We sell tackle to shore anglers through shops and a catalogue. They want a waterproof drone that carries a baited line beyond the surf, drops it and flies back.

1. It carries up to 3.5 kg of bait and sinker, hung from an ordinary loop of line, 500 m out, and returns on one charge.
2. Without bait it hovers for 25 minutes on a full battery.
3. Ready to fly without bait, it weighs no more than 3.8 kg. Packed for the car, it fits a case of 550 x 550 x 280 mm inside.
4. The pilot drops the bait by remote control. If the line snags, it must also come free by itself before it drags the drone down. The angler sets that pull by hand, anywhere from 1 to 7 kg.
5. It works in salt spray and survives a ditching: 1 m of water for 30 minutes (IPX7). A drone warmed by the sun may cool by 15 K in the sea without drawing water in.
6. It lands on sand and pebbles, also after a drop, and takes a 3 g landing on uneven ground.
7. The pilot sees ahead and straight down.
8. It holds height and position by itself, and flies home if the radio link is lost.
9. One person with wet hands changes a battery, propeller or broken leg on the beach without tools. A propeller must not fit a motor that turns the wrong way.
10. We expect to sell 2,000 a year. Factory cost should stay below 650 euros, battery included and remote control excluded.

---

**What bait, surf and beach ask for**

I budget 3.1 kg for the drone. With bait it weighs (3.1 + 3.5) x 9.81 = 65 N. A pull-up at 1.6 g puts 3.5 x 9.81 x 1.6 = 55 N on the line. A 3 g landing is 91 N, of which I let one leg take 60 N.

**1. Four large rotors on fixed arms**

Six rotors would add two motors and controllers to the cost. Folding arms would pack smaller, but each hinge would need a seal round moving leads. Four fixed arms moulded with the hull avoid both. The packed drone is 482 x 482 x 237 mm with its propellers off.

The propellers are 381 mm. With 254 mm ones, ideal hover power would rise by a factor of 381/254 = 1.5, and the battery with it. The motors stand far enough apart to leave at least 11 mm between tips.

**2. Thrust, torque and energy**

- Four motors at 26 N give 104 N, or 1.6 times the loaded weight.
- In hover the bait hangs 21 mm ahead of the thrust's centre, so a front rotor carries about 17 N. That takes 134 W ideally and 206 W at 65% efficiency. At an estimated 5,400 rpm this is 0.36 N m, against 0.45 N m rated.
- At 26 N the same sum gives 0.55 N m, against a peak of 0.7 N m. Direct drive is enough, on the motor's own two bearings.
- The battery holds 22.8 V x 6.6 Ah = 150 Wh. At 360 W that is 25 minutes. A trip of 500 m at 5 m/s takes about 1.2 Ah out at 43 A and 0.4 Ah back.

**3. A hull that sits nose-up on three legs**

The hull leans back 8 degrees on the ground and in hover, while the rotor axes lean forward in it by as much. It comes level as the drone tilts into forward flight. Three feet can't rock on pebbles.

The legs are 5.5 mm carbon rods. A 60 N landing on a rear leg bends it at its socket with 60 x sin 8° x 91 mm = 760 N mm, or 47 MPa, which is low for carbon. Rubber ribs grip the rods, so a leg pulls out by hand. One that breaks off flush with its socket would leave a stub for pliers. The rubber retainer therefore has an 18 mm collar, 5 mm below the socket, by which thumb and finger draw it out with the stub. I estimate that its three ribs press on the socket with 15 N each and its squeezed wall with 25 N. At a friction of 0.5, wet, that takes (3 x 15 + 25) x 0.5 = 35 N. A dry one holds harder and is wetted first.

**4. One seam, and no rotating seal in the hull**

Two polycarbonate shells meet on a single seam. A carbon hull would need hand work and would screen the aerials inside. A 2.4 mm sponge cord in a groove is squeezed by 0.7 mm, and 46 screws close the seam from below.

A seal on each motor shaft would wear and drag. The motors therefore run wet, with coated stators and stainless bearings. Only their screws and leads are sealed, and a groove drains the lower bearing.

The battery has its own box with a gasketed hatch, so a badly shut hatch wets the battery's space and not the electronics. Salt water could still short the pack and set it alight. Its tabs are therefore potted and its balance plug wears a tight cap. The main plugs are potted behind their contacts and packed with silicone grease, which is renewed at each service.

**5. Air that shrinks in cold water**

The barometer needs outside pressure, yet the hull is shut. A latex bladder, open to the sea, lies slack inside at 0.43 l of its 0.6 l. With about 2.9 l of free air, 0.17/2.9 x 293 K gives 17 K of cooling. In a hull that hasn't cooled, it also evens out about 6 of the 10 kPa at 1 m depth; the seals bear the rest.

**6. Propellers for wet hands**

Each propeller stays screwed to an adapter that is pushed into the motor's hub and twisted. A sprung latch rises behind its lugs, and two buttons free it. One hand has lugs 4 mm wide that reach 9 mm; the other's are 6 mm wide and reach 8 mm. Neither passes the other's opening.

Two pegs on the adapter drive the propeller. With one spacing for both hands, a propeller could be screwed to the wrong adapter and flip the drone at take-off. The pegs therefore stand 12 mm apart for anticlockwise propellers and 15 mm for clockwise ones, which are drilled to order.

**7. A release that gives way**

A hook held by a servo on a 10 mm lever would load it with 0.55 N m, above its 0.33 N m rating, and would not yield to a snag. Two sprung balls yield. Holding the line directly, they reach only 39 N with their springs fully wound in, short of 55 N.

So the line hangs on a hinged arm, 34.5 mm from its pivot, and the arm's tip lies on the balls at 75.5 mm. Each spring pushes with 3.6 N/mm x 4.5 mm = 16 N. Contact angle and lever turn this into nearly 60 N at the line, without friction. Two thumb wheels move the setting from below 1 kg to above 8 kg.

For a drop, a finger 1.3 mm thick pushes the arm through the 1.6 mm gap between the balls. I estimate 0.2 to 0.3 N m for this. A return spring then lifts the arm to 28 mm above the soles. Left hanging, it would reach below the feet.

**8. Camera, boards and leads**

The camera turns in a drum behind a fixed dome, so its drive needs no seal. The servo sits behind the drum and drives it by gears, within the bracket's width. A tilt of 90 degrees takes 116 degrees of servo travel.

The satellite receiver and compass lie in the head, about 190 mm ahead of the power board. Speed controllers sit in the arms on aluminium plates bedded on the keel, which the propellers cool from outside. Full throttle draws 83 A, or 21 A through each 40 A controller. The release servo has its own fused 8 V supply and a sealed plug under the belly.

**Making 2,000 a year**

- Shells, battery box, hatch, dome and lens: moulded polycarbonate. The shells' sprues lie under the release and where the button's hole is drilled.
- Hubs, adapters, release base, servo housing and finger: moulded glass-filled nylon, for stiffness.
- Latches and camera drum: moulded acetal, which slides well.
- Gimbal bracket, tray and bladder spigot: moulded ABS. Pinion: nylon.
- Feet, leg retainers and tail seal: pressed rubber.
- Assisting arm, pointers, motor backing plates and heat spreaders: laser-cut, without tools.
- Tension wheels: turned. Springs: wound. Pads and gaskets: die-cut.
- Bought: motors, propellers, controllers, servos, autopilot, radio, camera, battery, bearings, connectors and screws.

**Assembly and service**

1. Bond the dome; fit leg retainers and the servo's pigtail to the lower shell.
2. Fit the gimbal, controllers, lights and bladder.
3. Build up the battery box with its boards and seal; screw it in and plug in the controllers.
4. Fit motors, navigation module and button to the upper shell. Lay the cord, connect the leads and close the hull.
5. Screw on the greased release and plug in its servo.
6. Add legs, battery, hatch, hubs and propellers.

Battery, legs, propellers and release are serviced with the hull shut.

**Check against the brief**

The model that follows doesn't have the larger battery of point 2, the autopilot's release rule of point 4 or the stronger return spring of point 6 yet; all three must be in before the drone is sold.

1. Payload and distance: thrust and charge suffice on paper, with 104 N against 65 N (72 N at 3.8 kg) and 1.6 of 6.6 Ah, without wind or the line's drag. To be tested, as is the radio range.
2. Hover: missed. It lasts 25 minutes on paper, to an empty battery and with no reserve. At 3.3 kg, which the parts may well come to, it would be about 23, short of the target. The pack must hold more and leave a reserve, but 0.5 kg more of the same cells would reach the 3.8 kg limit with about 240 Wh and a hover at 490 W, or under 24 minutes with a fifth kept back. It needs cells that store more per kilogram and still give 83 A; their number and a larger box have to be worked out within 3.8 kg. To be tested.
3. Mass: 3.1 to 3.3 kg estimated with the present pack, to be weighed with the new one. Case: met, since 482 x 482 x 237 mm goes into 550 x 550 x 280 mm, with 43 mm above for the propellers.
4. Remote drop: to be tested. Setting range: met by the springs alone, from below 1 kg to above 8 kg where 1 to 7 kg is asked. Snag release: to be tested. Grease friction may raise the full-bait setting to about 80 N, above the 74 N of thrust left over the drone's weight (67 N at 3.8 kg), so the angler should wind the wheels back for lighter baits. With the full bait that doesn't help, so the autopilot must also open the release when the drone sinks at full thrust. That rule isn't in the model yet; it has to be written and tested before the first sale.
5. Salt spray: to be tested, above all on the open motors and the release. IPX7: to be tested, also with the battery's space flooded. Cooling: 17 K calculated, to be tested.
6. Landing: the leg's rod bears level ground at 47 MPa, or 57 MPa at 3.8 kg; its socket, uneven ground, sand and pebbles to be tested. Clearance after a drop: 28 mm at rest. In a 3 g landing the arm's weight outdoes its spring, with 3 x 8 = 24 N mm against 13 N mm, and it dips lower. It needs a stronger return spring, and this is to be tested too.
7. View: met, level to 90 degrees down.
8. Holding and homing: to be tested with the bought autopilot.
9. Changes without tools: met for battery (two thumb screws and a plug) and propellers (push and twist), with spare propellers kept on their adapters. Legs: met on paper, since even a stub comes out with its retainer at about 35 N; this and the retainer's hold are to be tested. Wrong propeller: met, since pegs and lugs take only their own hand. A stock clockwise propeller with holes at 12 mm would fit the wrong adapter, so spares are sold on their adapters. The hubs would screw onto any motor, so the factory checks each motor's turn against its hub before the first flight.
10. Cost: not costed. Parts, moulds and assembly have to be added up against the 650 euros, with the larger battery, before tools are ordered. Fixed arms, moulded shells, four rotors and catalogue motors and servos serve it.

Weak spots: dry, salted ball tubes could stall the release servo, so they need fresh grease at each service. After a snag with the wheels fully in, the belly's four screw pads need a look.

design.py (build123d, millimetres) builds the pieces and their assembly, and ends with product, the parts list, where each made piece names the folder of its shop programs. Its other words: bodies: what moves as one, the first standing still; joins: how the copies of a body hold; joints: a tree, each at 0 in the pose drawn; holds_by: the pair that keeps a setting, or hand, or load; lifted: off the floor for this move; stops: copies that meet at the end of a range; couples: gears, screws, belts and cables; followers: pushed along until they touch; springs: their two ends; cables: drawn only; order: each copy with the way it comes from, and how far; show: about six seconds of the product at work; comes_out: pulls right out; slack: loose by nature, but captive; pushed: stays until it is moved on; in_place: wound, tied or threaded where it sits; carries: the load of its use; yearly: how many are made in a year; spec: the ratings, loads, sizes and flows of such a product; drives: what moves each axis; tools: tool points with their payload; balances: it walks, flies, swims or balances. Part 1 of 4:

FILE: design.py
"""Waterproof fishing drone: a sealed two-shell hull, four direct-drive rotors, a tilting camera and a ball-catch line release."""
import functools
import math
from bisect import bisect
from itertools import accumulate

from build123d import *


def sin(a):
    return math.sin(math.radians(a))


def cos(a):
    return math.cos(math.radians(a))


def tan(a):
    return math.tan(math.radians(a))


UP = (Align.CENTER, Align.CENTER, Align.MIN)
DOWN = (Align.CENTER, Align.CENTER, Align.MAX)
SIDES = (-1, 1)
BEND = 3.1  # a cable's bend radius, in diameters

# ---- Hull. Its own frame: z = 0 on the body's seam, y aft, origin midway between the rotors.
WALL, LOWER_WALL, DRAFT = 2, 2.7, 0.6  # the lower wall is thick enough to fill from one sprue
SHUT_OFF, COVE = 3, 1  # lean of a window's edges, where the mould's halves shut on each other; radius of inside corners between walls
NOSE_UP = 8  # the hull leans back so far on its legs and in hover
BODY_HALF, HEAD_Y, NOSE_LENGTH, NOSE_R = 43, -197, 60, 33
TAIL_Y, TAIL_R, TAIL_SLOPE, TAIL_TOP = 125, 5, 45, 52
BACK = [(-260, 61, 3.2), (-190, 70, 3.6), (-125, 67, 3.4), (-60, 75, 2.9), (10, 81, 2.7), (70, 80, 2.7), (130, 77, 2.7)]  # y, height, fullness
BELLY = [(-260, 19, 2), (-240, 26, 2.2), (-218, 38, 2.4), (-190, 46, 2.2), (-140, 46, 3), (-65, 47, 5.5), (0, 47.5, 6), (130, 47.5, 6.5)]
SEAM_FLAT, SEAM_BEND, SEAM_SLOPE, SEAM_RISE = 38, 14, 30, 36  # the seam is level, bends up, and arches out to the pods
FRONT_ARM, REAR_ARM = (215, -198, -70), (196, 198, 54)  # pod x, pod y, root y
ARM_ROOT, ARM_TIP, ROOT_BLEND = 30.5, 16, {1: 10, -1: 12}  # half widths
ARM = [(-0.15, 48, -27), (0, 50, -19), (0.22, 54, -4), (0.45, 58, 7), (0.75, 61, 13.5), (1.1, 62, 15)]  # share of the length, crest, keel
TOP_RAMP, KEEL_RAMP = (21, 48.5, 27), (22, 26.5, 25)  # from the pod's axis, height, slope
POD_R, POD_FLOOR, POD_SEAT, POD_SEAT_R, POD_SEAT_WALL, POD_EDGE, POD_DRAFT, SPLAY = 26, 25, 50, 20, 2.5, 5, 12, 3
POD_SHOULDER = (24, 47)  # radius and height of the blend from the band to the motor's seat
BAND, LEDGE = 8, 1  # the band round the upper shell holds the seal's groove
UPPER_RIM, LOWER_RIM = 4.3, 3.3
GROOVE, TONGUE, CORD = (1.2, 3.2, 3.2), (1.55, 2.85, 1.5), 2.4  # from, to, height; the groove grips the sponge cord, which is squeezed 29%, and 39% where the seam is steepest
CORD_END = 2.5  # sealant joins each end of the cord to the tail seal
SCREW_INSET, SCREW_SEAT, SCREW_WELL, WELL_WALL = 7, 5, 6, 1.4
OUTER_SCREWS, INNER_SCREWS = (0.03, 0.335, 0.64), (0.14, 0.46, 0.78)  # shares of an arm's two edges
POD_SCREW_TURNS, POD_PILOT = (90, 180, 270), 8.7  # three shorter screws shut each pod from below
NOSE_SCREW_X, BODY_SCREWS = 26.5, (-190, -145, -24, 114.5)  # those behind the nose
BOSS, PILOT, PILOT_DEPTH, CLEAR = 6, 2.4, 25, 3.2  # for thread-forming screws 2.9
SMALL_PILOT, SMALL_CLEAR = 1.8, 2.4  # for thread-forming screws 2.2
BLISTER_AT, BLISTER_Z, BLISTER_R = 34, 23.8, 8
DRAIN_W = 2
DRAIN_R = 18.2  # a groove under each motor drains its lower bearing, and passes outside an O-ring on this radius
LEAD_AT, LEAD_Z, LEAD_TOP, SLEEVE = 35, 48.5, {FRONT_ARM: 59, REAR_ARM: 57}, (5.6, 5, 8)  # the motor leads' entry, their highest place, and their sleeve
PHASE_D, PHASE_R, THIN_D, THIN_STEP = 2.2, 1.35, 0.9, 0.65  # three phases in a bundle, and thin cores side by side
FORK_AT, FORK_GAP, FORK_D, FORK_TOP = 75, 7.4, 3, 33  # two pegs keep an arm's leads off the seal
GROMMET_S, GROMMET_M, PANEL = (5, 3, 8), (8, 5, 12), 1.5  # hole, bore, flange; stock grommets for a 1.5 mm panel
GROMMET_LIP, CUP_FILL, BELLY_CUP = 1.8, 3.7, (12.5, -42)  # each grommet lies potted in a cup; the belly's is a collar inside
BUTTON_Y, BUTTON_Z, BUTTON_WALL, BUTTON_HOLE = 10, 80, 2.5, 12.2  # hole for a 12 mm panel button
LENS_W, LENS_L, LENS_AT, LENS_LAND = 22, 26, 18, 3
DOME_AT, DOME_TILT, DOME_R, DOME_FLANGE, DOME_BORE, DOME_TAPE = (0, -218, -30), 35, 26, 28, 25, 0.5
VENT_Y, VENT_BORE, VENT_TOP = -100, 8, -36
ACCESSORY = [(side * 12, y) for side in SIDES for y in (60, 90)]  # blind holes for a lamp or second camera

# ---- Legs
ROD_D, FRONT_ROD, REAR_ROD, FRONT_LEG_Y = 5.5, 85, 97, -140
SOCKET_D, SOCKET_DEPTH, SOCKET_BOSS, SOCKET_RIB, RETAINER_L, GRIP = 8.8, 18, 12.5, 1.5, 14, 0.2
RETAINER_BORE, RETAINER_RIBS, RETAINER_RIB_R, RETAINER_LEAD = 6.5, 3, 0.8, 1.5  # only the ribs grip the rod, so a leg goes in and out by hand
RETAINER_COLLAR = (5, 18, 4)  # its neck's length, diameter and thickness; fingers draw the retainer out by it, with a broken leg's stub
FOOT_D, FOOT_H, FOOT_TOP, FOOT_DOME, FOOT_FIN, FOOT_HOLE = 29, 42, 9.5, 4, 4, 30
FRONT_SOLE = -125

# ---- Rotors
BELL_R, BASE_H, BASE_R, BELL_GAP, RING_TOP, CAP_TOP, CAP_R, HUB_SEAT = 23, 9.5, 20, 1, 27, 39, 20.5, 40
STATOR_R, STATOR_Z, STATOR_H, SLOTS, POLES = 20, 12, 14, 18, 24
MOTOR_SHAFT, MOTOR_BEARING, BEARING_Z = 4, (11, 4), (6, 25)  # stainless 694 bearings
MOTOR_PCD, PLATE_W, PLATE_T = 25, 26, 1.5  # four M3 on the usual 25 circle
MOTOR_RING, RING_SEAT = (4, 1.5), (7.4, 1.15)  # an O-ring round each, squeezed 23% in its recess when the motor sits hard on the shell
HUB_D, HUB_H, HUB_TOP, HUB_PCD, HUB_COLUMN, HUB_SCREW_Z, BUTTON_W = 29, 15, 3, 21, 7.2, 8.5, 7
HUB_BORE, SPIGOT_RING = HUB_D - 2 * WALL, (13, 1)  # the bore sits on a ring on the bell: its inside and height
STEM_D, LUG_T, LATCH_T, LATCH_TRAVEL, PLAY, LUG_PLAY = 10, 2.7, 1.5, 3.1, 0.15, 0.2
STEM_RING, STEM_CONE = (10, 1.5), 13.7  # a soft O-ring, squeezed 20% in a 45 degree cone, centres and steadies the propeller
RING_LEAD = (1.5, 18, 0.6)  # length, angle and edge radius of its lead-in (ISO 3601-2)
LATCH_SPRING, BALL_SPRING = (9, 0.7), (5.8, 0.8)  # outside, wire
INSERT_D, INSERT_L = 5, 6  # M4 heat-set insert
LUGS = {1: (4, 9, 57.5), -1: (6, 8, 51.5)}  # by spin: width, reach, locking turn; neither passes the other's notch
FLANGE_D, FLANGE_T = 22, 2.5
PROP_D, PROP_ROOT, PROP_PEGS = 381, 6, {1: 12, -1: 15}  # 15 x 5.5 inch, bore 4 and two holes 3, so far apart by spin that neither hand fits the other's pegs
BLADE = [(6, 15, 5, 2), (18, 18, 4.2, 8), (35, 28, 3.2, 18), (58, 34, 2.6, 20), (90, 32, 2.1, 14), (125, 26, 1.7, 10), (160, 19, 1.3, 8), (182, 13, 1.1, 7), (PROP_D / 2, 7, 0.9, 7)]  # radius, chord, thickness, twist
PARKED = {FRONT_ARM: 19, REAR_ARM: 11}

# ---- Camera
TILT_AT, DRUM_R, DRUM_HALF, DRUM_WALL, CAMERA_W, LENS_D = (0, -217, -20), 15.2, 11, 1.5, 19, 14
MODULE, DRUM_TEETH, PINION_TEETH, GEAR_W, SERVO_RISE = 0.8, 36, 28, 3, 30
CHEEK_X, CHEEK_T, DECK_Z, DECK_T = 15.25, 1.9, -26, 2.5
DECK_SCREWS = [(side * 10, -177) for side in SIDES]
SERVO_L, SERVO_W, SERVO_AXIS, SERVO_UP, SERVO_DOWN = 22.8, 12.2, 6.1, 6.8, 15.9  # 12 mm micro servo
SERVO_EARS, SERVO_EAR_T, SERVO_HOLES, SERVO_HOLE, SERVO_COLLAR, SPLINE_D, SPLINE_TOP = 32.3, 2.5, 27.8, 2, 4, 4.8, 13.8
SERVO_PAD = 3  # the camera servo's ears stand on bosses

# ---- Battery box and hatch
BOX_HALF, BOX_TOP, BOX_BOTTOM, BOX_R, BOX_FRONT = 28.5, 32, -38, 7, -58
BOX_LUGS, LUG_Z = [(side * 45, y) for side in SIDES for y in (-53, 52)], -3
TAIL_SEAL, TAIL_SEAL_W, TAIL_SEAL_Y, TAIL_SQUEEZE = 2, 6, TAIL_Y - 6.5, 0.4  # it ends at the radius behind the frame
WINDOW_FLARE = 1.4  # the tail's window is wider at the seam, so that its sides lean 3 degrees; the seal thickens to suit
FRAME_Y, FRAME_L = TAIL_Y + 0.2, 9
HATCH_HALF, HATCH_SHOULDER, HATCH_TOP, HATCH_BOTTOM, HATCH_DEPTH, HATCH_SCREW_X = 41.5, 14, 46, -46, 8, 34
HATCH_GASKET, HATCH_GAP, HATCH_STOP = 2.5, 1.6, 7  # sponge, squeezed 36% when the collars round the screws land
BATTERY, PAD_D, PAD_T, PAD_GAP, PAD_AT = (45, 150, 56), 12, 4, 2.9, (17, -12)  # 6S 6600 mAh pack, with 7% of width and 11% of height to swell, and its end pads
TOP_PAD, SIDE_PAD, PACK_PADS_AT, PULL_LOOP = (12, 40, 8), (20, 40, 3), (14, 25), (16, 25, 14)  # foam strips that steady it and give as it swells, and its webbing loop
PLUG, PLUG_H, PLUG_AT, PLUG_POLES = (21, 10.5), 16, (0, 131, -3), 11  # XT90 pair on flying leads: mated in the hand, then tucked into the mouth
MAIN_LEAD, MAIN_WAY = 4.6, [(131, 27.3), (110.5, 27.3), (97, 38), (87, 38)]  # 10 AWG, and y and z of its corners on the way to the power board
LEAD_WINDOW, LEAD_WINDOW_Y, POTTING = (22, 16), 105.5, (1.5, 3)  # the socket is passed through the roof here; the ledge and depth of the well that is then potted
BREATHER_Y, BREATHER_HOLE, BREATHER = 40, 3, (10, 0.3)  # a membrane in the roof airs the hull whenever the hatch is off

BOARD_W, BOARD_L, BOARD_T, BOARD_AT = 54, 76, 1.6, (0, 50, 41)
BOARD_HOLES = [(x, y) for x in (-21, 21) for y in (-33, 33)]
BATTERY_PAD_Y, ESC_PAD_X, ESC_PADS = 33, 23, {FRONT_ARM: (-10, -17), REAR_ARM: (17, 10)}  # y of plus and minus
PLUGS = {"autopilot": (7, -34), "camera servo": (-9, -34), "release servo": (12, -25.5), "button": (0, -26), "status light": (-12, -26), -1: (-23, 0), 1: (23, 0)}  # and a side's two arms
PLUG_TOP = 4.2
TRAY_W, TRAY_L, TRAY_AT = 45, 58, (0, -25, 46)
TRAY_HOLES = [(x, y) for x in (-18, 18) for y in (-24, 24)]
PILOT_W, PILOT_H, DAMPER_T = 38, 12, 3  # autopilot on its foam
RADIO = (28, 44, 11)
GPS_W, GPS_HOLES, GPS_AT = 40, 32, (0, -200, 48)
ESC_AT, ESC_Z, KEEL_SLOPE, SPREADER, SPREADER_HOLES, PEG_D = 0.34, 9.7, 16, (80, 22, 1.5), 71, 2.5  # the spreader lies bedded along the arm's keel
XT30, XT30_H, XT30_X, XT30_POLES = (5.2, 10.2), 9, 26, 5  # the controller's supply connector
LIGHT, LIGHT_PITCH, LIGHT_PADS, LIGHT_Z, STATUS_AT = (22, 10, 1), 12, -9, 28, (-12, 106, 57)
BLADDER, BLADDER_AT, BLADDER_R = (60, 112, 81), (0, -118, -24), 25  # it rests slack at 0.43 of its 0.6 l, which takes 17 K of cooling; its folds are left out
DRAIN_D, DRAIN_Z = 3, 13  # lets water out at the bag's floor
BLADDER_WALL, SPIGOT_D, SPIGOT_H, STICK_D, STICK_H, SPONGE = 0.5, 11, 9, 8.3, 44, (30, 7.5, 6)

# ---- Line release
RELEASE_Y, RELEASE_TOP, RELEASE_T, RELEASE_RIM, RELEASE_HALF, RELEASE_END = -5, -48.5, 2.5, 7, 14, 30.5
FEED_Y, FEED_POCKET = -11, (8, 0.8)  # the sprue's pad under the release, and the pocket in the release's base that clears its scar
RELEASE_SCREWS = [(x, RELEASE_Y + y) for x in (-17, 17) for y in (-8, 8)]
BALL_X, BALL_Z, BALL_D, BALL_Y, TUBE_R, TUBE_L, TUBE_BORE, TUBE_GAP = -41, -62.5, 6, 3.8, 6.5, 42, 6.2, 3.5
POINTER_Y, POINTER_T, WHEEL_D, WHEEL_T, WHEEL_TRAVEL, WHEEL_NOSE, WHEEL_THREAD = 19, 1, 13, 5, 3, 8, 17
WHEEL_SET = 1.1  # the wheels are wound in so far past the scale's middle for the rated bait
PIVOT_X, PIVOT_Z, ASSIST_T, ASSIST_TOP, ASSIST_H = 34.5, -64, 3, -57.5, 13
GUARD_X, GUARD_R = 40.5, 5.9  # the cheeks' round ends reach past the pivot and cover the arm's heel
NOTCH, NOTCH_FLANKS = 5, (75, 35)  # the line's loop can't climb toward the pivot, and slides off toward the tip as the arm opens
ASSIST_SWING, HEEL_L, HEEL_W, STOP_T = 110, 11.2, 4, 3  # its heel ends the swing on the base's end wall, up to so far above the pivot
CHEEK_ROOT = 44  # the cheeks run out as ribs so far into the base, between the screws' heads, and spread the heel's knock
ASSIST_SHEDS, ASSIST_RESTS = 70, 6  # the bait swings it open; the spring lifts it back under the balls, clear of the ground
RETURN_WIRE, RETURN_R, RETURN_PITCH, RETURN_TURNS, RETURN_FREE = 0.7, 2.8, 0.72, 8, 50  # torsion spring: 13 N mm shut, against the arm's own 8
RETURN_HOOK, RETURN_LEG, RETURN_Z, PIVOT_PIN = 16, 12, -5, (16, 7, 2.4)  # its hook under the arm and leg on the base; its pin's length and head
FINGER_Z, FINGER_T, FINGER_RIM, FINGER_WEB, FINGER_GAP = -37, 2.4, 1.3, 23, 0.15  # its rim is thinner than the gap between the balls
FINGER_L, FINGER_REST, FINGER_NOSE, FINGER_SLOT = 26.8, 56, 1.5, 31  # to the nose's centre, its angle from plumb and radius
FINGER_SWEEP = 50  # it pushes the arm 5.9 degrees; the balls let go at 5.3
HOUSING_W, HOUSING_TOP, HOUSING_Y, HOUSING_WALL, HOUSING_SCREWS = 16.4, -13.5, (-5.5, 33), 1.5, (-9, 36.5)
SERVO_LEAD = (14, 22)  # a pigtail leaves the belly here and ends in a sealed connector
LINK_D, LINK_L, LINK_NOSE, LINK_X, CLIP_T, CLIP_W, CLIP_SCREW = 8, 14, 5, -8, 1.2, 8, (-1, 32)  # that connector and its P-clip

# ---- Sizes that follow from these
KNEE_X, KNEE_Z = SEAM_FLAT + SEAM_BEND * sin(SEAM_SLOPE), SEAM_BEND * (1 - cos(SEAM_SLOPE))
ARCH_R = (SEAM_RISE - KNEE_Z) / (1 - cos(SEAM_SLOPE))
ARCH_X = KNEE_X + ARCH_R * sin(SEAM_SLOPE)
NOSE_Y = HEAD_Y - NOSE_LENGTH + NOSE_R  # centre of the nose's arc
CHEEK_R = ((HEAD_Y - NOSE_Y) ** 2 + BODY_HALF ** 2 - NOSE_R ** 2) / (2 * (BODY_HALF - NOSE_R))
ARMS = [(FRONT_ARM, -1), (FRONT_ARM, 1), (REAR_ARM, 1), (REAR_ARM, -1)]  # rotors 1 to 4
SPINS = [1, -1, 1, -1]  # 1: anticlockwise from above, red; -1: clockwise, black
REAR_SOLE = FRONT_SOLE + (REAR_ARM[1] - FRONT_LEG_Y) * tan(NOSE_UP)
LEGS = [(0, FRONT_LEG_Y, FRONT_SOLE, FRONT_ROD), *((side * REAR_ARM[0], REAR_ARM[1], REAR_SOLE, REAR_ROD) for side in SIDES)]
SOCKETS = [(x, y, sole + FOOT_H - FOOT_HOLE + rod - SOCKET_DEPTH) for x, y, sole, rod in LEGS]  # their mouths
SOLE_R = (FOOT_D ** 2 / 4 + FOOT_DOME ** 2) / (2 * FOOT_DOME)
STAND = Pos(0, 0, SOLE_R + FRONT_LEG_Y * sin(NOSE_UP) - (FRONT_SOLE + SOLE_R) * cos(NOSE_UP)) * Rot(-NOSE_UP, 0, 0)
DOME = Plane(DOME_AT, x_dir=(1, 0, 0), z_dir=(0, -sin(DOME_TILT), -cos(DOME_TILT)))
SLOPE = Plane((0, TAIL_Y - 2, TAIL_TOP), x_dir=(-1, 0, 0), z_dir=(0, sin(TAIL_SLOPE), cos(TAIL_SLOPE)))
LENS = Plane(SLOPE.location * Pos(0, LENS_AT))


def arching(x):
    return SEAM_RISE - ARCH_R + math.sqrt(ARCH_R ** 2 - max(ARCH_X - abs(x), 0) ** 2)


def seam(x):
    """Height of the seam between the shells."""
    return arching(x) if abs(x) > KNEE_X else SEAM_BEND - math.sqrt(SEAM_BEND ** 2 - max(abs(x) - SEAM_FLAT, 0) ** 2)


def sweep_of(arm):
    return math.degrees(math.atan2(arm[1] - arm[2], arm[0] - BODY_HALF))


def on_arm(arm, share, edge=0, inset=0):
    """x and y at a share of a right-hand arm's length, on its middle line or on the edge toward -y (-1) or +y (1)."""
    half = (ARM_ROOT + (ARM_TIP - ARM_ROOT) * share - inset) / cos(sweep_of(arm))
    return BODY_HALF + (arm[0] - BODY_HALF) * share, arm[2] + (arm[1] - arm[2]) * share + edge * half


def inboard(arm, side, along=0, z=0):
    """A place on an arm's middle line, so far from the pod's axis; its x points to the root."""
    return Pos(side * arm[0], arm[1], z) * Rot(0, 0, 90 + side * (90 + sweep_of(arm))) * Pos(along, 0, 0)


def seat(arm, side):
    """The motor's seat: upright when the hull leans back, and splayed outward."""
    return Pos(side * arm[0], arm[1], POD_SEAT) * Rot(NOSE_UP, 0, 0) * Rot(0, side * SPLAY, 0)


def motor_place(arm, side):
    return seat(arm, side) * Rot(0, 0, 90 + side * (90 + sweep_of(arm)))


def spreader_place(arm, side):
    """Under a heat spreader, which rises with the keel; its x points to the root."""
    x, y = on_arm(arm, ESC_AT)
    turn = math.degrees(math.atan(tan(sweep_of(arm)) * cos(KEEL_SLOPE)))
    return Pos(side * x, y, ESC_Z) * Rot(0, -side * KEEL_SLOPE, 0) * Rot(0, 0, 90 + side * (90 + turn))


MOTOR_HOLES = [(MOTOR_PCD / 2 * cos(a), MOTOR_PCD / 2 * sin(a)) for a in (45, 135, 225, 315)]
GPS_SCREWS = [(a * GPS_HOLES / 2, b * GPS_HOLES / 2) for a in SIDES for b in SIDES]
HULL_SCREWS = [(side * x, y) for side in SIDES for x, y in [
    (NOSE_SCREW_X, NOSE_Y + 1 - math.sqrt((NOSE_R - SCREW_INSET + 2.5) ** 2 - NOSE_SCREW_X ** 2)),
    *((BODY_HALF - SCREW_INSET, y) for y in BODY_SCREWS),
    *(on_arm(arm, share, edge * way, SCREW_INSET) for arm, way in ((FRONT_ARM, -1), (REAR_ARM, 1)) for edge, shares in ((1, OUTER_SCREWS), (-1, INNER_SCREWS)) for share in shares)]]
POD_SCREWS = [tuple((inboard(arm, side) * Rot(0, 0, turn) * Pos(POD_R - SCREW_INSET, 0)).position)[:2] for arm, side in ARMS for turn in POD_SCREW_TURNS]


# ---- Sculpted bodies

def smooth(rows, x):
    """The rows' values at x, on curves that pass through them and never overshoot."""
    rates = [[(v - u) / (b[0] - a[0]) for u, v in zip(a, b)] for a, b in zip(rows, rows[1:])]
    slopes = [rates[0], *([2 * p * q / (p + q) if p * q > 0 else 0 for p, q in zip(a, b)] for a, b in zip(rates, rates[1:])), rates[-1]]
    k = min(max(bisect([r[0] for r in rows], x) - 1, 0), len(rows) - 2)
    h = rows[k + 1][0] - rows[k][0]
    t = (x - rows[k][0]) / h
    return [(1 + 2 * t) * (1 - t) ** 2 * a + t * (1 - t) ** 2 * h * p + t * t * (3 - 2 * t) * b + t * t * (t - 1) * h * q for a, b, p, q in zip(rows[k], rows[k + 1], slopes[k], slopes[k + 1])][1:]


def spaced(points, count):
    """count even steps along a polyline."""
    run, out = [0, *accumulate(math.dist(a, b) for a, b in zip(points, points[1:]))], []
    for k in range(count + 1):
        i = min(bisect(run, s := run[-1] * k / count) - 1, len(run) - 2)
        out.append(tuple(u + (v - u) * (s - run[i]) / (run[i + 1] - run[i]) for u, v in zip(points[i], points[i + 1])))
    return out


def arch(half, high, full, skirt, past, off=0):
    """Half an arch, from its crest to past below its foot. A deeper skirt leans the foot in more; off cuts it off centre through a dome."""
    span = half / (1 - (skirt / (high + skirt)) ** 2) ** (1 / full)
    reach = math.sqrt((span * (1 - ((skirt - past) / (high + skirt)) ** 2) ** (1 / full)) ** 2 - off ** 2)
    return [(u := reach * sin(k * 0.3), (high + skirt) * math.sqrt(1 - (math.hypot(u, off) / span) ** full) - skirt) for k in range(301)]


def arch_wire(points, place, count):
    half = spaced(points, count)
    spots = [place(-u, v) for u, v in half[:0:-1]] + [place(u, v) for u, v in half]
    way = (Vector(*points[-1]) - Vector(*points[-4])).normalized() * math.dist(*half[-2:])
    ways = [Vector(place(way.X, sign * way.Y)) - Vector(place(0, 0)) for sign in SIDES]
    return Wire([Edge.make_spline(spots, ways, parameters=list(range(len(spots))), scale=False), Edge.make_line(spots[-1], spots[0])])


@functools.cache
def beyond(side, lift=0, one_face=False):
    """All that lies above (1) or below (-1) the seam, raised by lift; one_face for blends to run out on."""
    knots = [-300, -ARCH_X, -KNEE_X, -SEAM_FLAT, SEAM_FLAT, KNEE_X, ARCH_X, 300]
    with BuildPart() as half:
        with BuildSketch(Plane.XZ):
            with BuildLine():
                if one_face:
                    Spline(*((x, seam(x) + lift) for x in range(-300, 301, 6)))
                for a, b in zip(knots, knots[1:] * (not one_face)):
                    ends = [(x, seam(x) + lift) for x in (a, (a + b) / 2, b)]
                    Line(ends[0], ends[2]) if seam(a) == seam(b) else ThreePointArc(*ends)
                Polyline((300, SEAM_RISE + lift), (300, 150 * side), (-300, 150 * side), (-300, SEAM_RISE + lift))
            make_face()
        extrude(amount=300, both=True)
    return half.part


def nose_off(y, inset):
    """How far off the centre of a round dome a cut has the nose's width at y."""
    half = BODY_HALF - inset
    if y > HEAD_Y - (HEAD_Y - NOSE_Y) * (CHEEK_R - inset) / (CHEEK_R - NOSE_R):
        return math.sqrt(abs(half ** 2 - (math.sqrt((CHEEK_R - inset) ** 2 - min(y - HEAD_Y, 0) ** 2) - CHEEK_R + BODY_HALF) ** 2))
    return math.sqrt(half ** 2 - (NOSE_R - inset) ** 2 + (y - NOSE_Y) ** 2)


def fuselage(side, inset, wall):
    """Head, neck and body on one side of the seam: the outside, or with a wall the room inside."""
    foot, past, skirt = (BAND - wall, 6 - 1.5 * wall, 12 - 2 * wall) if side > 0 else (0, 6, 7)

    def half_arch(y, past):
        high, full = smooth(BACK if side > 0 else BELLY, y)
        rise = (smooth(BACK if side > 0 else BELLY, y + 1)[0] - high)
        return arch(BODY_HALF - inset, high - wall * math.hypot(1, rise) - foot, full * (1 + 0.04 * wall), skirt, past, nose_off(y, inset))

    tip = HEAD_Y - NOSE_LENGTH + inset - 0.1
    crest = [(y, half_arch(y, past)[0][1]) for y in (tip + (TAIL_Y + 3 - tip) * (k / 200) ** 3 for k in range(201))]
    body = Solid.make_loft([arch_wire(half_arch(y, past), lambda u, v: (u, y, side * (foot + v)), 9) for y, _ in spaced(crest, 48)])
    body = body.split(Plane((0, TAIL_Y - inset, side * foot), z_dir=(0, -1, -side * tan(1))))
    if side > 0:
        body = body.split(SLOPE.offset(-wall), Keep.BOTTOM)
    ends = [e for f in body.faces().filter_by(GeomType.PLANE) if f.normal_at().Y > 0.5 for e in f.edges() if abs(e.center().Z) > 12]
    return body.fillet(max(TAIL_R - inset, 1.5), list(set(ends)))


def arm_body(arm, side, inset, wall):
    """A right-hand arm on one side of the seam, with the ramp down to its pod."""
    foot, past, skirt, full = (BAND - wall, 6 - 1.5 * wall, 9 - 2 * wall, 2.2) if side > 0 else (0, 7, 40, 1.9)
    sections = []
    for k in range(19):
        share = -0.125 + k / 15
        (x, y), z = on_arm(arm, share), arching(on_arm(arm, share)[0])
        crest, rise = smooth(ARM, share)[side < 0], (smooth(ARM, share + 0.005)[side < 0] - smooth(ARM, share)[side < 0])
        points = arch(on_arm(arm, share, 1, inset)[1] - y, side * (crest - z) - wall * math.hypot(1, rise) - foot, full * (1 + 0.04 * wall), skirt, past)
        sections.append(arch_wire(points, lambda u, v: (x, y + u, z + side * (foot + v)), 7))
    along, z, slope = TOP_RAMP if side > 0 else KEEL_RAMP
    ramp = Plane(inboard(arm, 1, along, z) * Rot(0, 90 - side * (90 + slope), 0))
    return Solid.make_loft(sections).split(ramp.offset(-wall), Keep.BOTTOM).split(Plane(inboard(arm, 1, 10) * Rot(0, 90, 0)))


def hull_body(side, inset, wall, trim):
    """Fuselage and four arms, blended at the roots, cut off at trim above the seam."""
    arms = [arm_body(arm, side, inset, wall) for arm in (FRONT_ARM, REAR_ARM)]
    body = fuselage(side, inset, wall).fuse(*arms, *(a.mirror(Plane.YZ) for a in arms)).cut(beyond(-side, trim, True)).solid()
    roots = [e for e in body.edges() if e.bounding_box().size.Z > 12 and 20 < abs(e.center().X) < KNEE_X and FRONT_ARM[2] - 30 < e.center().Y < REAR_ARM[2] + 30]
    return body.fillet(ROOT_BLEND[side] + wall, roots)


@functools.cache
def plan(inset=0, flare=0):
    """The hull's outline at the seam. flare widens the tips by what the band's draft takes off at their height."""
    joint = (CHEEK_R - BODY_HALF) * NOSE_R / (CHEEK_R - NOSE_R), NOSE_Y - (HEAD_Y - NOSE_Y) * NOSE_R / (CHEEK_R - NOSE_R)
    with BuildSketch() as outline:
        with BuildLine():
            ThreePointArc((-joint[0], joint[1]), (0, HEAD_Y - NOSE_LENGTH), joint)
            for side in SIDES:
                RadiusArc((side * BODY_HALF, HEAD_Y), (side * joint[0], joint[1]), side * CHEEK_R)
            FilletPolyline((BODY_HALF, HEAD_Y), (BODY_HALF, TAIL_Y), (-BODY_HALF, TAIL_Y), (-BODY_HALF, HEAD_Y), radius=TAIL_R)
        make_face()
        for arm, side in ARMS:
            way = math.copysign(1, arm[1])
            corners = [on_arm(arm, -0.1, way), on_arm(arm, 0.95, way, -flare), on_arm(arm, 1.05, -way, -flare), on_arm(arm, -0.1, -way)]
            Polygon(*[(side * x, y) for x, y in corners][::int(-side * way)], align=None)
            with Locations((side * arm[0], arm[1])):
                Circle(POD_R + flare)
        fillet([v for v in outline.vertices() if abs(abs(v.X) - BODY_HALF) < 0.01 and HEAD_Y + 1 < v.Y < TAIL_Y - TAIL_R - 1], ROOT_BLEND[1] - LEDGE)
        fillet([v for v in outline.vertices() if abs(v.X) > 3 * BODY_HALF and any(v in e.vertices() for e in outline.edges().filter_by(GeomType.LINE))], 2)
        if inset:
            offset(amount=-inset)
    return outline.sketch


def rim_strip(start, end, height):
    """A strip that follows the outline between two insets, up to height above the seam."""
    with BuildPart() as strip:
        with BuildSketch():
            add(plan(start))
            add(plan(end), mode=Mode.SUBTRACT)
        extrude(amount=SEAM_RISE + BAND, both=True)
        add([beyond(1, height), beyond(-1, -0.6)], mode=Mode.SUBTRACT)
    return strip.part


def band(inset, height, low):
    with BuildPart() as slab:
        with BuildSketch(Plane.XY.offset(low)):
            add(plan(inset, SEAM_RISE * tan(DRAFT)))
        extrude(amount=SEAM_RISE + 2 * BAND, taper=DRAFT)
        add(beyond(1, height), mode=Mode.SUBTRACT)
    return slab.part


def pin(x, y, start, end, d, draft=DRAFT):
    """An upright round pin or boss, d across at start and wider toward end."""
    way = math.copysign(1, end - start)
    plane = Plane((x, y, start), z_dir=(0, 0, way))
    return Solid.make_cone(d / 2, d / 2 + abs(end - start) * tan(draft), abs(end - start), plane) if draft else Solid.make_cylinder(d / 2, abs(end - start), plane)


def boss(x, y, top, foot):
    """A screw boss with its cored pilot hole."""
    way = math.copysign(1, foot - top)
    return pin(x, y, top, foot, BOSS).cut(pin(x, y, top + way * PILOT_DEPTH, top - way, PILOT - 0.4))


def level(part, height, axis=Axis.Z):
    """The edges that lie flat at a height along an axis."""
    return [e for e in part.edges() if all(abs((e @ t).dot(axis.direction) - height) < 0.01 for t in (0, 0.3, 0.6, 1))]


def circles(*rings, ruled=True):
    """A body through circles, each a plane and a radius."""
    return Solid.make_loft([Wire.make_circle(r, plane) for plane, r in rings], ruled=ruled)


def aft(y):
    """A plane across the hull that faces aft, with z up in it."""
    return Plane((0, y, 0), x_dir=(-1, 0, 0), z_dir=(0, 1, 0))


def box_section(grow, flare=0):
    """The battery box across its neck, grown by so much; its sides lean in from the seam, where flare widens it."""
    half, top, bottom = BOX_HALF + grow, BOX_TOP + grow, BOX_BOTTOM - grow
    with BuildSketch() as section:
        Polygon((half + flare, 0), (half - top * tan(1), top), (top * tan(1) - half, top), (-half - flare, 0), (-half - bottom * tan(1), bottom), (half + bottom * tan(1), bottom), align=None)
        fillet([v for v in section.vertices() if abs(v.Y) > 1], BOX_R + grow)
    return section.sketch


def tail_window():
    """The opening in the tail; the seam's two halves of it squeeze the tail seal."""
    with BuildPart() as window:
        with BuildSketch(aft(TAIL_Y - 10)):
            add(box_section(TAIL_SEAL - TAIL_SQUEEZE, WINDOW_FLARE))
        extrude(amount=16)
        for side in SIDES:
            split(bisect_by=Plane((0, TAIL_Y + 4, 0), z_dir=(0, -1, -side * tan(SHUT_OFF))))
    return window.part


# ---- Upper shell

@functools.cache
def upper_openings():
    """Holes through the upper shell: motor screws with the recesses of their O-rings, lead grommets and the status light."""
    with BuildPart() as openings:
        for arm, side in ARMS:
            for spot in MOTOR_HOLES:
                x, y, z = (motor_place(arm, side) * Pos(*spot, -POD_SEAT_WALL / 2)).position
                add([pin(x, y, z - 3, z + 4, 3.8), pin(x, y, z - 3, z + 4, RING_SEAT[0]).split(Plane(seat(arm, side)).offset(-RING_SEAT[1]))])
            x, y, z = inboard(arm, side, LEAD_AT, LEAD_Z).position
            add([pin(x, y, z - 4, z + 1, GROMMET_M[0], 0), pin(x, y, z, z + 14, GROMMET_M[2] + 0.6, 3)])
        with BuildSketch(Plane.XY.offset(LENS.origin.Z + 14)):
            with Locations((0, LENS.origin.Y)):
                RectangleRounded(LENS_W - 2 * LENS_LAND + 1.7, (LENS_L - 2 * LENS_LAND) * cos(TAIL_SLOPE) + 1.5, 3.5)
        extrude(amount=-26, taper=SHUT_OFF)
    return openings.part


def seat_drain(arm, side):
    """From the pocket under a motor's lower bearing, out between two O-rings and round one of them to the drain notch."""
    turn = sweep_of(arm) % 90
    with BuildPart() as drain:
        with BuildSketch(Plane((side * arm[0], arm[1], POD_SEAT + 1))):
            with BuildLine(mode=Mode.PRIVATE):
                bend = CenterArc((0, 0), DRAIN_R, -90, side * turn)
            SlotArc(bend, DRAIN_W)
            SlotCenterPoint(bend @ 1 / 2, bend @ 1, DRAIN_W)
            with Locations((0, -DRAIN_R - DRAIN_W)):
                Rectangle(DRAIN_W, 2 * DRAIN_W)
        extrude(amount=-6, taper=1)
        split(bisect_by=Plane(seat(arm, side)).offset(-RING_SEAT[1]))
    return drain.part


@functools.cache
def upper_skin():
    with BuildPart() as skin:
        add(hull_body(1, LEDGE, 0, BAND - 3))
        split(bisect_by=Plane.XY.offset(BUTTON_Z), keep=Keep.BOTTOM)  # flat for the power button
        add(band(0, BAND, -3))
        for arm, side in ARMS:
            shoulder = Plane(Pos(side * arm[0], arm[1], POD_SHOULDER[1]) * Rot(NOSE_UP / 2, side * SPLAY / 2, 0))
            add(circles((Plane((side * arm[0], arm[1], SEAM_RISE + BAND - 0.4)), POD_R - 0.3), (shoulder, POD_SHOULDER[0]), (Plane(seat(arm, side)), POD_SEAT_R), ruled=False))
        for arm, side in ARMS:  # a drain notch at the low edge of each seat
            with BuildSketch(Plane((side * arm[0], arm[1] - POD_SEAT_R - 4, SEAM_RISE + BAND + 1))):
                SlotOverall(8, DRAIN_W, rotation=90)
            extrude(amount=6, taper=-1, mode=Mode.SUBTRACT)
            add(seat_drain(arm, side), mode=Mode.SUBTRACT)
        add(upper_openings(), mode=Mode.SUBTRACT)
    return skin.part


@functools.cache
def upper_room():
    with BuildPart() as room:
        add(hull_body(1, UPPER_RIM + 0.4, WALL, BAND - WALL - 1))
        split(bisect_by=Plane.XY.offset(BUTTON_Z - BUTTON_WALL), keep=Keep.BOTTOM)
        add(band(UPPER_RIM, BAND - WALL, -5))
        for arm, side in ARMS:
            add(circles((Plane((side * arm[0], arm[1], SEAM_RISE + BAND - 3)), POD_R - UPPER_RIM - 0.3), (Plane(seat(arm, side)).offset(-POD_SEAT_WALL), POD_SEAT_R - 1.5)))
        pads = [pin(*tuple(inboard(arm, side, LEAD_AT).position)[:2], LEAD_Z - PANEL, LEAD_Z + 14, GROMMET_M[2] + 4, 3) for arm, side in ARMS]
        spots = [(x, y, seam(x) - 2.5) for x, y in HULL_SCREWS] + [(GPS_AT[0] + x, GPS_AT[1] + y, GPS_AT[2]) for x, y in GPS_SCREWS] + [STATUS_AT]
        add(pads + [boss(x, y, z, z + 60) for x, y, z in spots], mode=Mode.SUBTRACT)
        add([pin(x, y, SEAM_RISE - 2.5, POD_SEAT + 5, BOSS) for x, y in POD_SCREWS], mode=Mode.SUBTRACT)
        add([pin(x, y, SEAM_RISE + POD_PILOT, SEAM_RISE - 3, PILOT - 0.1) for x, y in POD_SCREWS])
        add(tail_window())
    return room.part


@functools.cache
def make_upper_shell():
    with BuildPart() as shell:
        add(upper_skin())
        add(beyond(-1), mode=Mode.SUBTRACT)
        add(upper_room(), mode=Mode.SUBTRACT)
        add(rim_strip(*GROOVE), mode=Mode.SUBTRACT)
        with Locations((0, BUTTON_Y, BUTTON_Z)):
            Hole(BUTTON_HOLE / 2, 2 * BUTTON_WALL)
    return shell.part


# ---- Lower shell

def lower_pod(arm, side, inset, wall, top):
    x, y = side * arm[0], arm[1]
    pod = pin(x, y, POD_FLOOR - 4, top, 2 * (POD_R - inset - (SEAM_RISE - POD_FLOOR + 4) * tan(POD_DRAFT)), POD_DRAFT)
    pod = pod.split(Plane(Pos(x, y, POD_FLOOR + wall) * Rot(0, side * (SPLAY + 1), 0)))
    return pod.fillet(POD_EDGE - wall, pod.faces().sort_by(Axis.Z)[0].edges())


def blister(arm, side, wall):
    """The bulge under an arm's tip that the flight light shines through."""
    return Solid.make_sphere(BLISTER_R - wall / 2, Plane(inboard(arm, side, BLISTER_AT + wall / 5, BLISTER_Z + wall / 2) * Rot(90, 0, 90)))


SERVO_GROMMET = Pos(*SERVO_LEAD, PANEL - smooth(BELLY, SERVO_LEAD[1])[0])


def servo_bay(grow):
    """The recess in the belly's side for the release's servo housing."""
    with BuildPart() as bay:
        with BuildSketch(Plane.XY.offset(HOUSING_TOP + 1 + grow)):
            with Locations((BALL_X - 6, RELEASE_Y + sum(HOUSING_Y) / 2)):
                RectangleRounded(HOUSING_W + 12.4 + 2 * grow, HOUSING_Y[1] - HOUSING_Y[0] + 2 + 2 * grow, 2 + grow)
        extrude(amount=-40, taper=-DRAFT)
    return bay.part


@functools.cache
def lower_openings():
    """Holes from outside: screw wells, leg sockets, blind holes in the belly, the vent and the servo lead's hole."""
    with BuildPart() as openings:
        for x, y in HULL_SCREWS + POD_SCREWS:
            add(pin(x, y, seam(x) - SCREW_SEAT, seam(x) - 55, SCREW_WELL).fuse(pin(x, y, seam(x) - SCREW_SEAT - 1, seam(x) + 3, CLEAR, 0)))
        for x, y, z in SOCKETS:
            add(pin(x, y, z + RETAINER_L, z - 3, SOCKET_D).fuse(pin(x, y, z + SOCKET_DEPTH, z, ROD_D + 0.3)))
        add([pin(x, y, RELEASE_TOP + 7.7, RELEASE_TOP - 1, PILOT - 0.1) for x, y in [*RELEASE_SCREWS, CLIP_SCREW, *ACCESSORY]])
        add([pin(2 * cos(a), VENT_Y + 2 * sin(a), RELEASE_TOP + 5, RELEASE_TOP - 1, 1.8, 0) for a in (90, 210, 330)])
        add(pin(*SERVO_LEAD, RELEASE_TOP + 4, RELEASE_TOP - 1, GROMMET_S[0], 0))
    return openings.part


@functools.cache
def lower_skin():
    with BuildPart() as skin:
        add(hull_body(-1, 0, 0, 1))
        add(circles((DOME.offset(1), DOME_FLANGE), (Plane(Pos(0, 0, 13) * DOME.location), DOME_FLANGE + 3.5)))  # collar for the dome
        add(Solid.make_cylinder(DOME_FLANGE + 6, 20, DOME), mode=Mode.SUBTRACT)
        for arm, side in ARMS:
            add(lower_pod(arm, side, 0, 0, SEAM_RISE + 1.5))
            add(blister(arm, side, 0))
        add([pin(x, y, z, POD_FLOOR + 2, SOCKET_BOSS, 2) for x, y, z in SOCKETS[1:]])
        add([pin(x, y, RELEASE_TOP, RELEASE_TOP + 3, 8, 10) for x, y in [*RELEASE_SCREWS, CLIP_SCREW, (0, FEED_Y)]])
        add(servo_bay(0), mode=Mode.SUBTRACT)
        add(lower_openings(), mode=Mode.SUBTRACT)
    return skin.part


def dome_opening():
    return circles((DOME.offset(0.5), DOME_BORE - 0.4), (DOME.offset(-WALL - 0.2), DOME_BORE + 1.6), (Plane(Pos(0, 1, 15) * DOME.location), DOME_FLANGE + 1.5))


def lower_posts():
    """x, y and top of the screw bosses inside the lower shell."""
    posts = [(x, y, LUG_Z) for x, y in BOX_LUGS] + [(x, y, DECK_Z) for x, y in DECK_SCREWS]
    return posts + [tuple(inboard(arm, side, BLISTER_AT + LIGHT_PITCH, LIGHT_Z).position) for arm, side in ARMS]


def spreader_posts(arm, side):
    """Two posts with sloping tops carry a heat spreader; their pegs locate it."""
    place = spreader_place(arm, side)
    spots = [(place * Pos(end * SPREADER_HOLES / 2, 0, SPREADER[2] / 2)).position for end in SIDES]
    return [pin(x, y, z + 2, z - 12, BOSS - 1).split(Plane(place), Keep.BOTTOM).fuse(pin(x, y, z + 2, z - 3, PEG_D)) for x, y, z in spots]


def belly_cup(top):
    return pin(*SERVO_GROMMET.position, top, GROMMET_S[2] + 1)


def socket_ribs(x, y, mouth):
    """A cross of ribs that carries a leg's knocks into the shell."""
    with BuildPart() as ribs:
        for length, width in ((2 * POD_R, SOCKET_RIB), (SOCKET_RIB, 2 * POD_R)):
            with BuildSketch(Plane.XY.offset(mouth + SOCKET_DEPTH + 1)):
                with Locations((x, y)):
                    Rectangle(length, width)
            extrude(amount=-SOCKET_DEPTH - 2, taper=-DRAFT)
    return ribs.part


@functools.cache
def lower_room():
    with BuildPart() as room:
        add(hull_body(-1, LOWER_RIM, LOWER_WALL, 2.5))
        add(Solid.make_cylinder(DOME_FLANGE + 6 + WALL, 20, DOME.offset(-WALL)), mode=Mode.SUBTRACT)
        add(dome_opening())
        for arm, side in ARMS:
            add(lower_pod(arm, side, LOWER_RIM, LOWER_WALL, SEAM_RISE + 3))
            add(blister(arm, side, WALL))
        add(servo_bay(WALL), mode=Mode.SUBTRACT)
        solid = [pin(x, y, seam(x) + 6, seam(x) - 55, SCREW_WELL + 2 * WELL_WALL - 0.2) for x, y in HULL_SCREWS + POD_SCREWS]
        solid += [pin(x, y, z + SOCKET_DEPTH + WALL, z - 3, SOCKET_BOSS - 0.5) for x, y, z in SOCKETS]
        solid += [socket_ribs(*socket) for socket in SOCKETS]
        solid += [pin(x, y, RELEASE_TOP + 9.2, RELEASE_TOP, BOSS) for x, y in [*RELEASE_SCREWS, CLIP_SCREW, *ACCESSORY]]
        solid.append(pin(*SERVO_LEAD, BELLY_CUP[1], RELEASE_TOP, BELLY_CUP[0]))
        for arm, side in ARMS:
            forks = [(inboard(arm, side, FORK_AT) * Pos(0, end * (FORK_GAP + FORK_D) / 2)).position for end in SIDES]
            solid += spreader_posts(arm, side) + [pin(x, y, FORK_TOP, 0, FORK_D) for x, y, _ in forks]
        solid += [boss(x, y, z, z - 40) for x, y, z in lower_posts()]
        solid.append(pin(0, VENT_Y, VENT_TOP, RELEASE_TOP, VENT_BORE + 4).cut(pin(0, VENT_Y, RELEASE_TOP - 1, VENT_TOP + 1, VENT_BORE, 0.5)))
        add(solid, mode=Mode.SUBTRACT)
        add([belly_cup(BELLY_CUP[1] + 1), tail_window()])
    return room.part


@functools.cache
def upstands():
    """What stands above the seam on the lower shell: the tongue, and the tops of any bosses that reach it."""
    with BuildPart() as parts:
        add(rim_strip(*TONGUE))
        add(tail_window(), mode=Mode.SUBTRACT)
        add([boss(x, y, z, seam(x) - 3) for x, y, z in lower_posts() if z > seam(x) - 2])
    return parts.part


@functools.cache
def make_lower_shell():
    with BuildPart() as shell:
        add(lower_skin())
        add(beyond(1), mode=Mode.SUBTRACT)
        add(lower_room(), mode=Mode.SUBTRACT)
        add(upstands())
    return shell.part


# ---- Seals and fittings of the hull

WINDOW_HALF = BOX_HALF + TAIL_SEAL - TAIL_SQUEEZE + WINDOW_FLARE


def make_hull_cord():
    """Round silicone sponge cord in the groove; it ends a little short of the tail seal on each side."""
    with BuildSketch() as gap:
        with Locations((0, TAIL_Y)):
            Rectangle(2 * (WINDOW_HALF + CORD_END), 2 * TAIL_R)
    route = Wire(plan((GROOVE[0] + GROOVE[1]) / 2).face().outer_wire().cut(gap.sketch).edges())
    spots = [route @ 0]
    for edge in route.order_edges():
        steps = math.ceil(edge.length / (8 if edge.geom_type == GeomType.LINE else 0.7 * math.sqrt(edge.radius)))
        run = [edge @ (k / steps) for k in range(steps + 1)]
        spots += run[1:] if (run[0] - spots[-1]).length < 0.01 else run[-2::-1]
    spots = [Vector(p.X, p.Y, seam(p.X) + (GROOVE[2] + TONGUE[2]) / 2) for p in spots]
    ways = [(b - a).normalized() for a, b in zip(spots, spots[1:])]
    ways = [a + b for a, b in zip(ways[:1] + ways, ways + ways[-1:])]
    rings = [Edge.make_circle(CORD / 2, Plane(p, x_dir=(d.Y, -d.X, 0), z_dir=d)) for p, d in zip(spots, ways)]
    with BuildPart() as cord:
        add(Solid(Shell([Face(Wire(rings[0])), *map(Face.make_surface_from_curves, rings, rings[1:]), Face(Wire(rings[-1]))])))
    return cord.part


def make_seam_sealant():
    """Fills the groove round the tongue between the cord's end and the tail seal; z = 0 on the seam."""
    with BuildPart() as sealant:
        Box(CORD_END, GROOVE[1] - GROOVE[0], GROOVE[2], align=UP)
        Box(CORD_END, TONGUE[1] - TONGUE[0], TONGUE[2], align=UP, mode=Mode.SUBTRACT)
    return sealant.part


def make_dome():
    with BuildPart() as dome:
        with BuildSketch(Plane.XZ):
            Circle(DOME_R)
            split(bisect_by=Plane.XZ, keep=Keep.BOTTOM)
            Rectangle(2 * DOME_FLANGE, 1.5, align=UP[1:])
            Rectangle(2 * DOME_BORE - 0.3, 1.5, align=DOWN[1:])  # spigot that centres it in the chin
            Circle(DOME_R - WALL, mode=Mode.SUBTRACT)
            Rectangle(2 * (DOME_R - WALL), 1.5, align=DOWN[1:], mode=Mode.SUBTRACT)
            split(bisect_by=Plane.YZ)
        revolve(axis=Axis.Z)
    return dome.part


def ring(outside, bore, high, holes=(), hole=0):
    """A flat disc with a bore and, if given, more holes."""
    with BuildPart() as disc:
        with BuildSketch():
            Circle(outside / 2)
            if bore:
                Circle(bore / 2, mode=Mode.SUBTRACT)
            if holes:
                with Locations(*holes):
                    Circle(hole / 2, mode=Mode.SUBTRACT)
        extrude(amount=high)
    return disc.part


def plate(width, length, high, corner, holes=(), hole=0):
    with BuildPart() as flat:
        with BuildSketch():
            RectangleRounded(width, length, corner)
            if holes:
                with Locations(*holes):
                    Circle(hole / 2, mode=Mode.SUBTRACT)
        extrude(amount=high)
    return flat.part


def make_dome_seal():
    return ring(2 * DOME_FLANGE, 2 * DOME_BORE, DOME_TAPE)

def make_status_lens():
    with BuildPart() as lens:
        with BuildSketch():
            RectangleRounded(LENS_W, LENS_L, 6)
        extrude(amount=2.4, taper=3)
        fillet(lens.faces().sort_by(Axis.Z)[-1].edges(), 1.6)
        with BuildSketch():
            RectangleRounded(LENS_W - 2 * LENS_LAND - 0.4, LENS_L - 4 * LENS_LAND, 3)
        extrude(amount=-1)
    return lens.part


def make_grommet(hole, bore, flange):
    with BuildPart() as grommet:
        with Locations((0, 0, GROMMET_LIP / 2), (0, 0, -PANEL - GROMMET_LIP / 2)):
            Cylinder(flange / 2, GROMMET_LIP)
        fillet(grommet.edges().filter_by(GeomType.CIRCLE), 0.7)
        Cylinder(hole / 2, PANEL, align=DOWN)
        Hole(bore / 2)
    return grommet.part


PHASES = [(PHASE_R * cos(turn), PHASE_R * sin(turn)) for turn in (0, 120, 240)]


def make_grommet_potting(grommet, cup, draft, leads, d):
    """Fills a grommet's cup and its bore round the leads, and bonds to the shell; z = 0 on the cup's floor."""
    with BuildPart() as potting:
        add(pin(0, 0, 0, CUP_FILL, cup, draft))
        Cylinder(grommet[1] / 2, PANEL, align=DOWN)
        add(make_grommet(*grommet), mode=Mode.SUBTRACT)
        with Locations(*leads):
            Hole(d / 2)
    return potting.part


def make_lead_potting():
    return make_grommet_potting(GROMMET_M, GROMMET_M[2] + 0.6, 3, PHASES, PHASE_D)


def make_belly_potting():
    return make_grommet_potting(GROMMET_S, GROMMET_S[2] + 1, DRAFT, [(k * THIN_STEP, k * THIN_STEP) for k in (-1, 0, 1)], THIN_D)


def make_link(male):
    """Half of the release servo's sealed connector; z = 0 where the halves meet, the lead toward +z."""
    with BuildPart() as half:
        Cylinder(LINK_D / 2, LINK_L, align=UP)
        chamfer(half.edges().sort_by(Axis.Z)[-1], 2)
        with BuildSketch():  # a keyed nose, whose soft sealing ribs are tight in the socket
            RectangleRounded(5.6 + 0.04 * male, 4 + 0.04 * male, 1.5)
        extrude(amount=-LINK_NOSE if male else LINK_NOSE + 0.5, mode=Mode.ADD if male else Mode.SUBTRACT)
    return half.part


def make_link_clip():
    """z = 0 on its tab, which lies on the boss; the screw along z."""
    reach, loop = CLIP_SCREW[1] - SERVO_LEAD[1], LINK_D / 2 + CLIP_T
    with BuildPart() as clip:
        with BuildSketch(Plane.YZ):
            with Locations((-reach, 0)):
                Rectangle(reach + CLIP_W / 2, 2 * CLIP_T, align=(Align.MIN, Align.MAX))
            with Locations((-reach, -loop)):
                Circle(loop)
                Circle(LINK_D / 2 - 0.02, mode=Mode.SUBTRACT)
        extrude(amount=CLIP_W / 2, both=True)
        Cylinder(CLEAR / 2, 4 * CLIP_T, mode=Mode.SUBTRACT)
    return clip.part


def make_button_body():
    with BuildPart() as body:
        Cylinder(7, 1.5, align=UP)
        chamfer(body.edges().sort_by(Axis.Z)[-1], 0.8)
        Cylinder(6, 12, align=DOWN)
        Cylinder(5, 18, align=DOWN)
        with Locations((-2.5, 0, -18), (2.5, 0, -18)):
            Box(0.5, 2.2, 5, align=DOWN)
        with Locations((0, 0, -2.6)):
            Cylinder(4.6, 9, align=UP, mode=Mode.SUBTRACT)
    return body.part


def make_button_cap():
    with BuildPart() as cap:
        with Locations((0, 0, -1)):
            Cylinder(4.5, 2.8, align=UP)
        fillet(cap.edges().sort_by(Axis.Z)[-1], 0.25)
    return cap.part


def make_button_nut():
    with BuildPart() as nut:
        with BuildSketch():
            RegularPolygon(7, 6, major_radius=False)
            Circle(6.04, mode=Mode.SUBTRACT)
        extrude(amount=-3)
    return nut.part


def make_screw(d, length, head_d, head_h, drive, pointed=False):
    """A standard screw: "socket" cap head, "button" head or cross-recessed "pan" head."""
    with BuildPart() as screw:
        Cylinder(head_d / 2, head_h, align=UP)
        fillet(screw.edges().sort_by(Axis.Z)[-1], head_h * {"socket": 0.1, "button": 0.8, "pan": 0.5}[drive])
        Cylinder(d / 2, length, align=DOWN)
        chamfer(screw.edges().sort_by(Axis.Z)[0], d * (0.35 if pointed else 0.12))
        with BuildSketch(Plane.XY.offset(head_h)):
            if drive == "pan":
                Rectangle(d, d / 4)
                Rectangle(d / 4, d)
            else:
                RegularPolygon(d * 0.4, 6)
        extrude(amount=-head_h * 0.6, mode=Mode.SUBTRACT)
    return screw.part


def make_insert():
    with BuildPart() as insert:
        Cylinder(INSERT_D / 2, INSERT_L, align=DOWN)
        Hole(2)
    return insert.part


def make_spring(outside, wire, fitted):
    return ring(outside, outside - 2 * wire, fitted)


# ---- Legs

def make_leg(length):
    with BuildPart() as leg:
        Cylinder(ROD_D / 2, length, align=UP)
        chamfer(leg.edges().filter_by(GeomType.CIRCLE), 0.5)
    return leg.part


def make_leg_retainer():
    """Between its ribs the squeezed rubber has room, and the blind socket's air gets out."""
    with BuildPart() as retainer:
        Cone((SOCKET_D + 2 * GRIP) / 2 + RETAINER_L * tan(DRAFT), SOCKET_D / 2 + GRIP, RETAINER_L, align=UP)
        chamfer(retainer.faces().sort_by(Axis.Z)[-1].edges(), 0.5)
        with BuildSketch():
            Circle(RETAINER_BORE / 2)
            with PolarLocations(ROD_D / 2 - GRIP + RETAINER_RIB_R, RETAINER_RIBS, 90):
                Circle(RETAINER_RIB_R, mode=Mode.SUBTRACT)
        extrude(amount=RETAINER_L, mode=Mode.SUBTRACT)
        Cone(RETAINER_BORE / 2 + GRIP, ROD_D / 2 - 2 * GRIP, RETAINER_LEAD, align=UP, mode=Mode.SUBTRACT)  # lead-in
        (neck, collar_d, collar_t), bore = RETAINER_COLLAR, RETAINER_BORE + 2 * GRIP
        with Locations((0, 0, -neck)):  # neck and collar hang below the socket, clear of the rod
            add(ring(SOCKET_D + 2 * GRIP + 2 * RETAINER_L * tan(DRAFT), bore, neck))
        with Locations((0, 0, -neck - collar_t)):
            add(ring(collar_d, bore, collar_t))
    return retainer.part


def make_foot():
    """A domed sole, a stem on the rod, and four fins that make up the cone."""
    rim = FOOT_DOME + 1
    with BuildPart() as foot:
        with BuildSketch(Plane.XZ):
            with BuildLine():
                RadiusArc((0, 0), (FOOT_D / 2, FOOT_DOME), -SOLE_R)
                Polyline((FOOT_D / 2, FOOT_DOME), (FOOT_D / 2 - 0.2, rim), (FOOT_TOP / 2, FOOT_H), (0, FOOT_H), (0, 0))
            make_face()
        revolve(axis=Axis.Z)
        with BuildSketch(Plane.XY.offset(rim + 2)):
            with Locations((FOOT_FIN / 2, FOOT_FIN / 2)):
                flute = RectangleRounded(FOOT_D, FOOT_D, 7, align=(Align.MIN, Align.MIN), mode=Mode.PRIVATE)
            with PolarLocations(0, 4):
                add(flute)
        extrude(amount=FOOT_H, mode=Mode.SUBTRACT)
        with Locations((0, 0, FOOT_H)):
            Hole(ROD_D / 2 - GRIP, FOOT_HOLE)
    return foot.part


# ---- Motor: a bought 4014 outrunner; z = 0 on its mounting face, the leads toward +x

def make_motor_base():
    tube = MOTOR_BEARING[0] / 2 + 1.5
    with BuildPart() as base:
        with BuildSketch(Plane.XZ):
            Polygon((tube, 0), (BASE_R, 0), (BELL_R, BASE_H), (BELL_R - 1.5, BASE_H), (BASE_R - 1.2, 2), (tube, 2), align=None)
            with Locations((MOTOR_BEARING[0] / 2 - 0.75, 0)):
                Rectangle(2.25, BEARING_Z[1] + MOTOR_BEARING[1], align=(Align.MIN, Align.MIN))
        revolve(axis=Axis.Z)
        with Locations(*MOTOR_HOLES):
            Cylinder(3, 6.5, align=UP)
            Cylinder(1.5, 5.5, align=UP, mode=Mode.SUBTRACT)
        Cylinder(MOTOR_BEARING[0] / 2, BEARING_Z[0] + MOTOR_BEARING[1], align=UP, mode=Mode.SUBTRACT)
        with Locations((0, 0, BEARING_Z[1])):
            Cylinder(MOTOR_BEARING[0] / 2, MOTOR_BEARING[1], align=UP, mode=Mode.SUBTRACT)
        for turn in range(0, 360, 72):  # drain windows; the leads leave by the first
            with BuildSketch(Plane.YZ.rotated((0, 0, turn)).offset(BASE_R - 4)):
                with Locations((0, 5)):
                    RectangleRounded(10, 5.6, 2.5)
            extrude(amount=9, mode=Mode.SUBTRACT)
    return base.part


def make_motor_stator():
    with BuildPart() as stator:
        with BuildSketch(Plane.XY.offset(STATOR_Z)):
            Circle(STATOR_R)
            Circle(STATOR_R - 1, mode=Mode.SUBTRACT)
            with PolarLocations(STATOR_R, SLOTS, 180 / SLOTS):
                Rectangle(4, 1.4, mode=Mode.SUBTRACT)
            with PolarLocations(STATOR_R - 5, SLOTS):
                Rectangle(9, 2)
            Circle(STATOR_R - 9)
            Circle(MOTOR_BEARING[0] / 2 + 1.5, mode=Mode.SUBTRACT)
        extrude(amount=STATOR_H)
    return stator.part


def make_motor_windings():
    with BuildPart() as coil:
        with BuildSketch(Plane.YZ.offset(STATOR_R - 7.5)):
            with Locations((0, STATOR_Z + STATOR_H / 2)):
                RectangleRounded(4.2, STATOR_H + 5, 2)
                Rectangle(2.05, STATOR_H + 0.05, mode=Mode.SUBTRACT)
        extrude(amount=6.2)
    with BuildPart() as windings:
        with PolarLocations(0, SLOTS):
            add(coil.part)
        with Locations((0, 0, STATOR_Z - 2.6)):  # the phases' connections
            add(ring(2 * STATOR_R - 7, 2 * STATOR_R - 12, 1.5))
    return windings.part


def make_motor_bearing():
    with BuildPart() as bearing:
        Cylinder(MOTOR_BEARING[0] / 2, MOTOR_BEARING[1], align=UP)
        Hole(MOTOR_SHAFT / 2 + 0.02)
        with Locations((0, 0, 0), (0, 0, MOTOR_BEARING[1] - 0.3)):  # the seals lie a little below the rings
            add(ring(MOTOR_BEARING[0] - 2, MOTOR_SHAFT + 2, 0.3), mode=Mode.SUBTRACT)
    return bearing.part
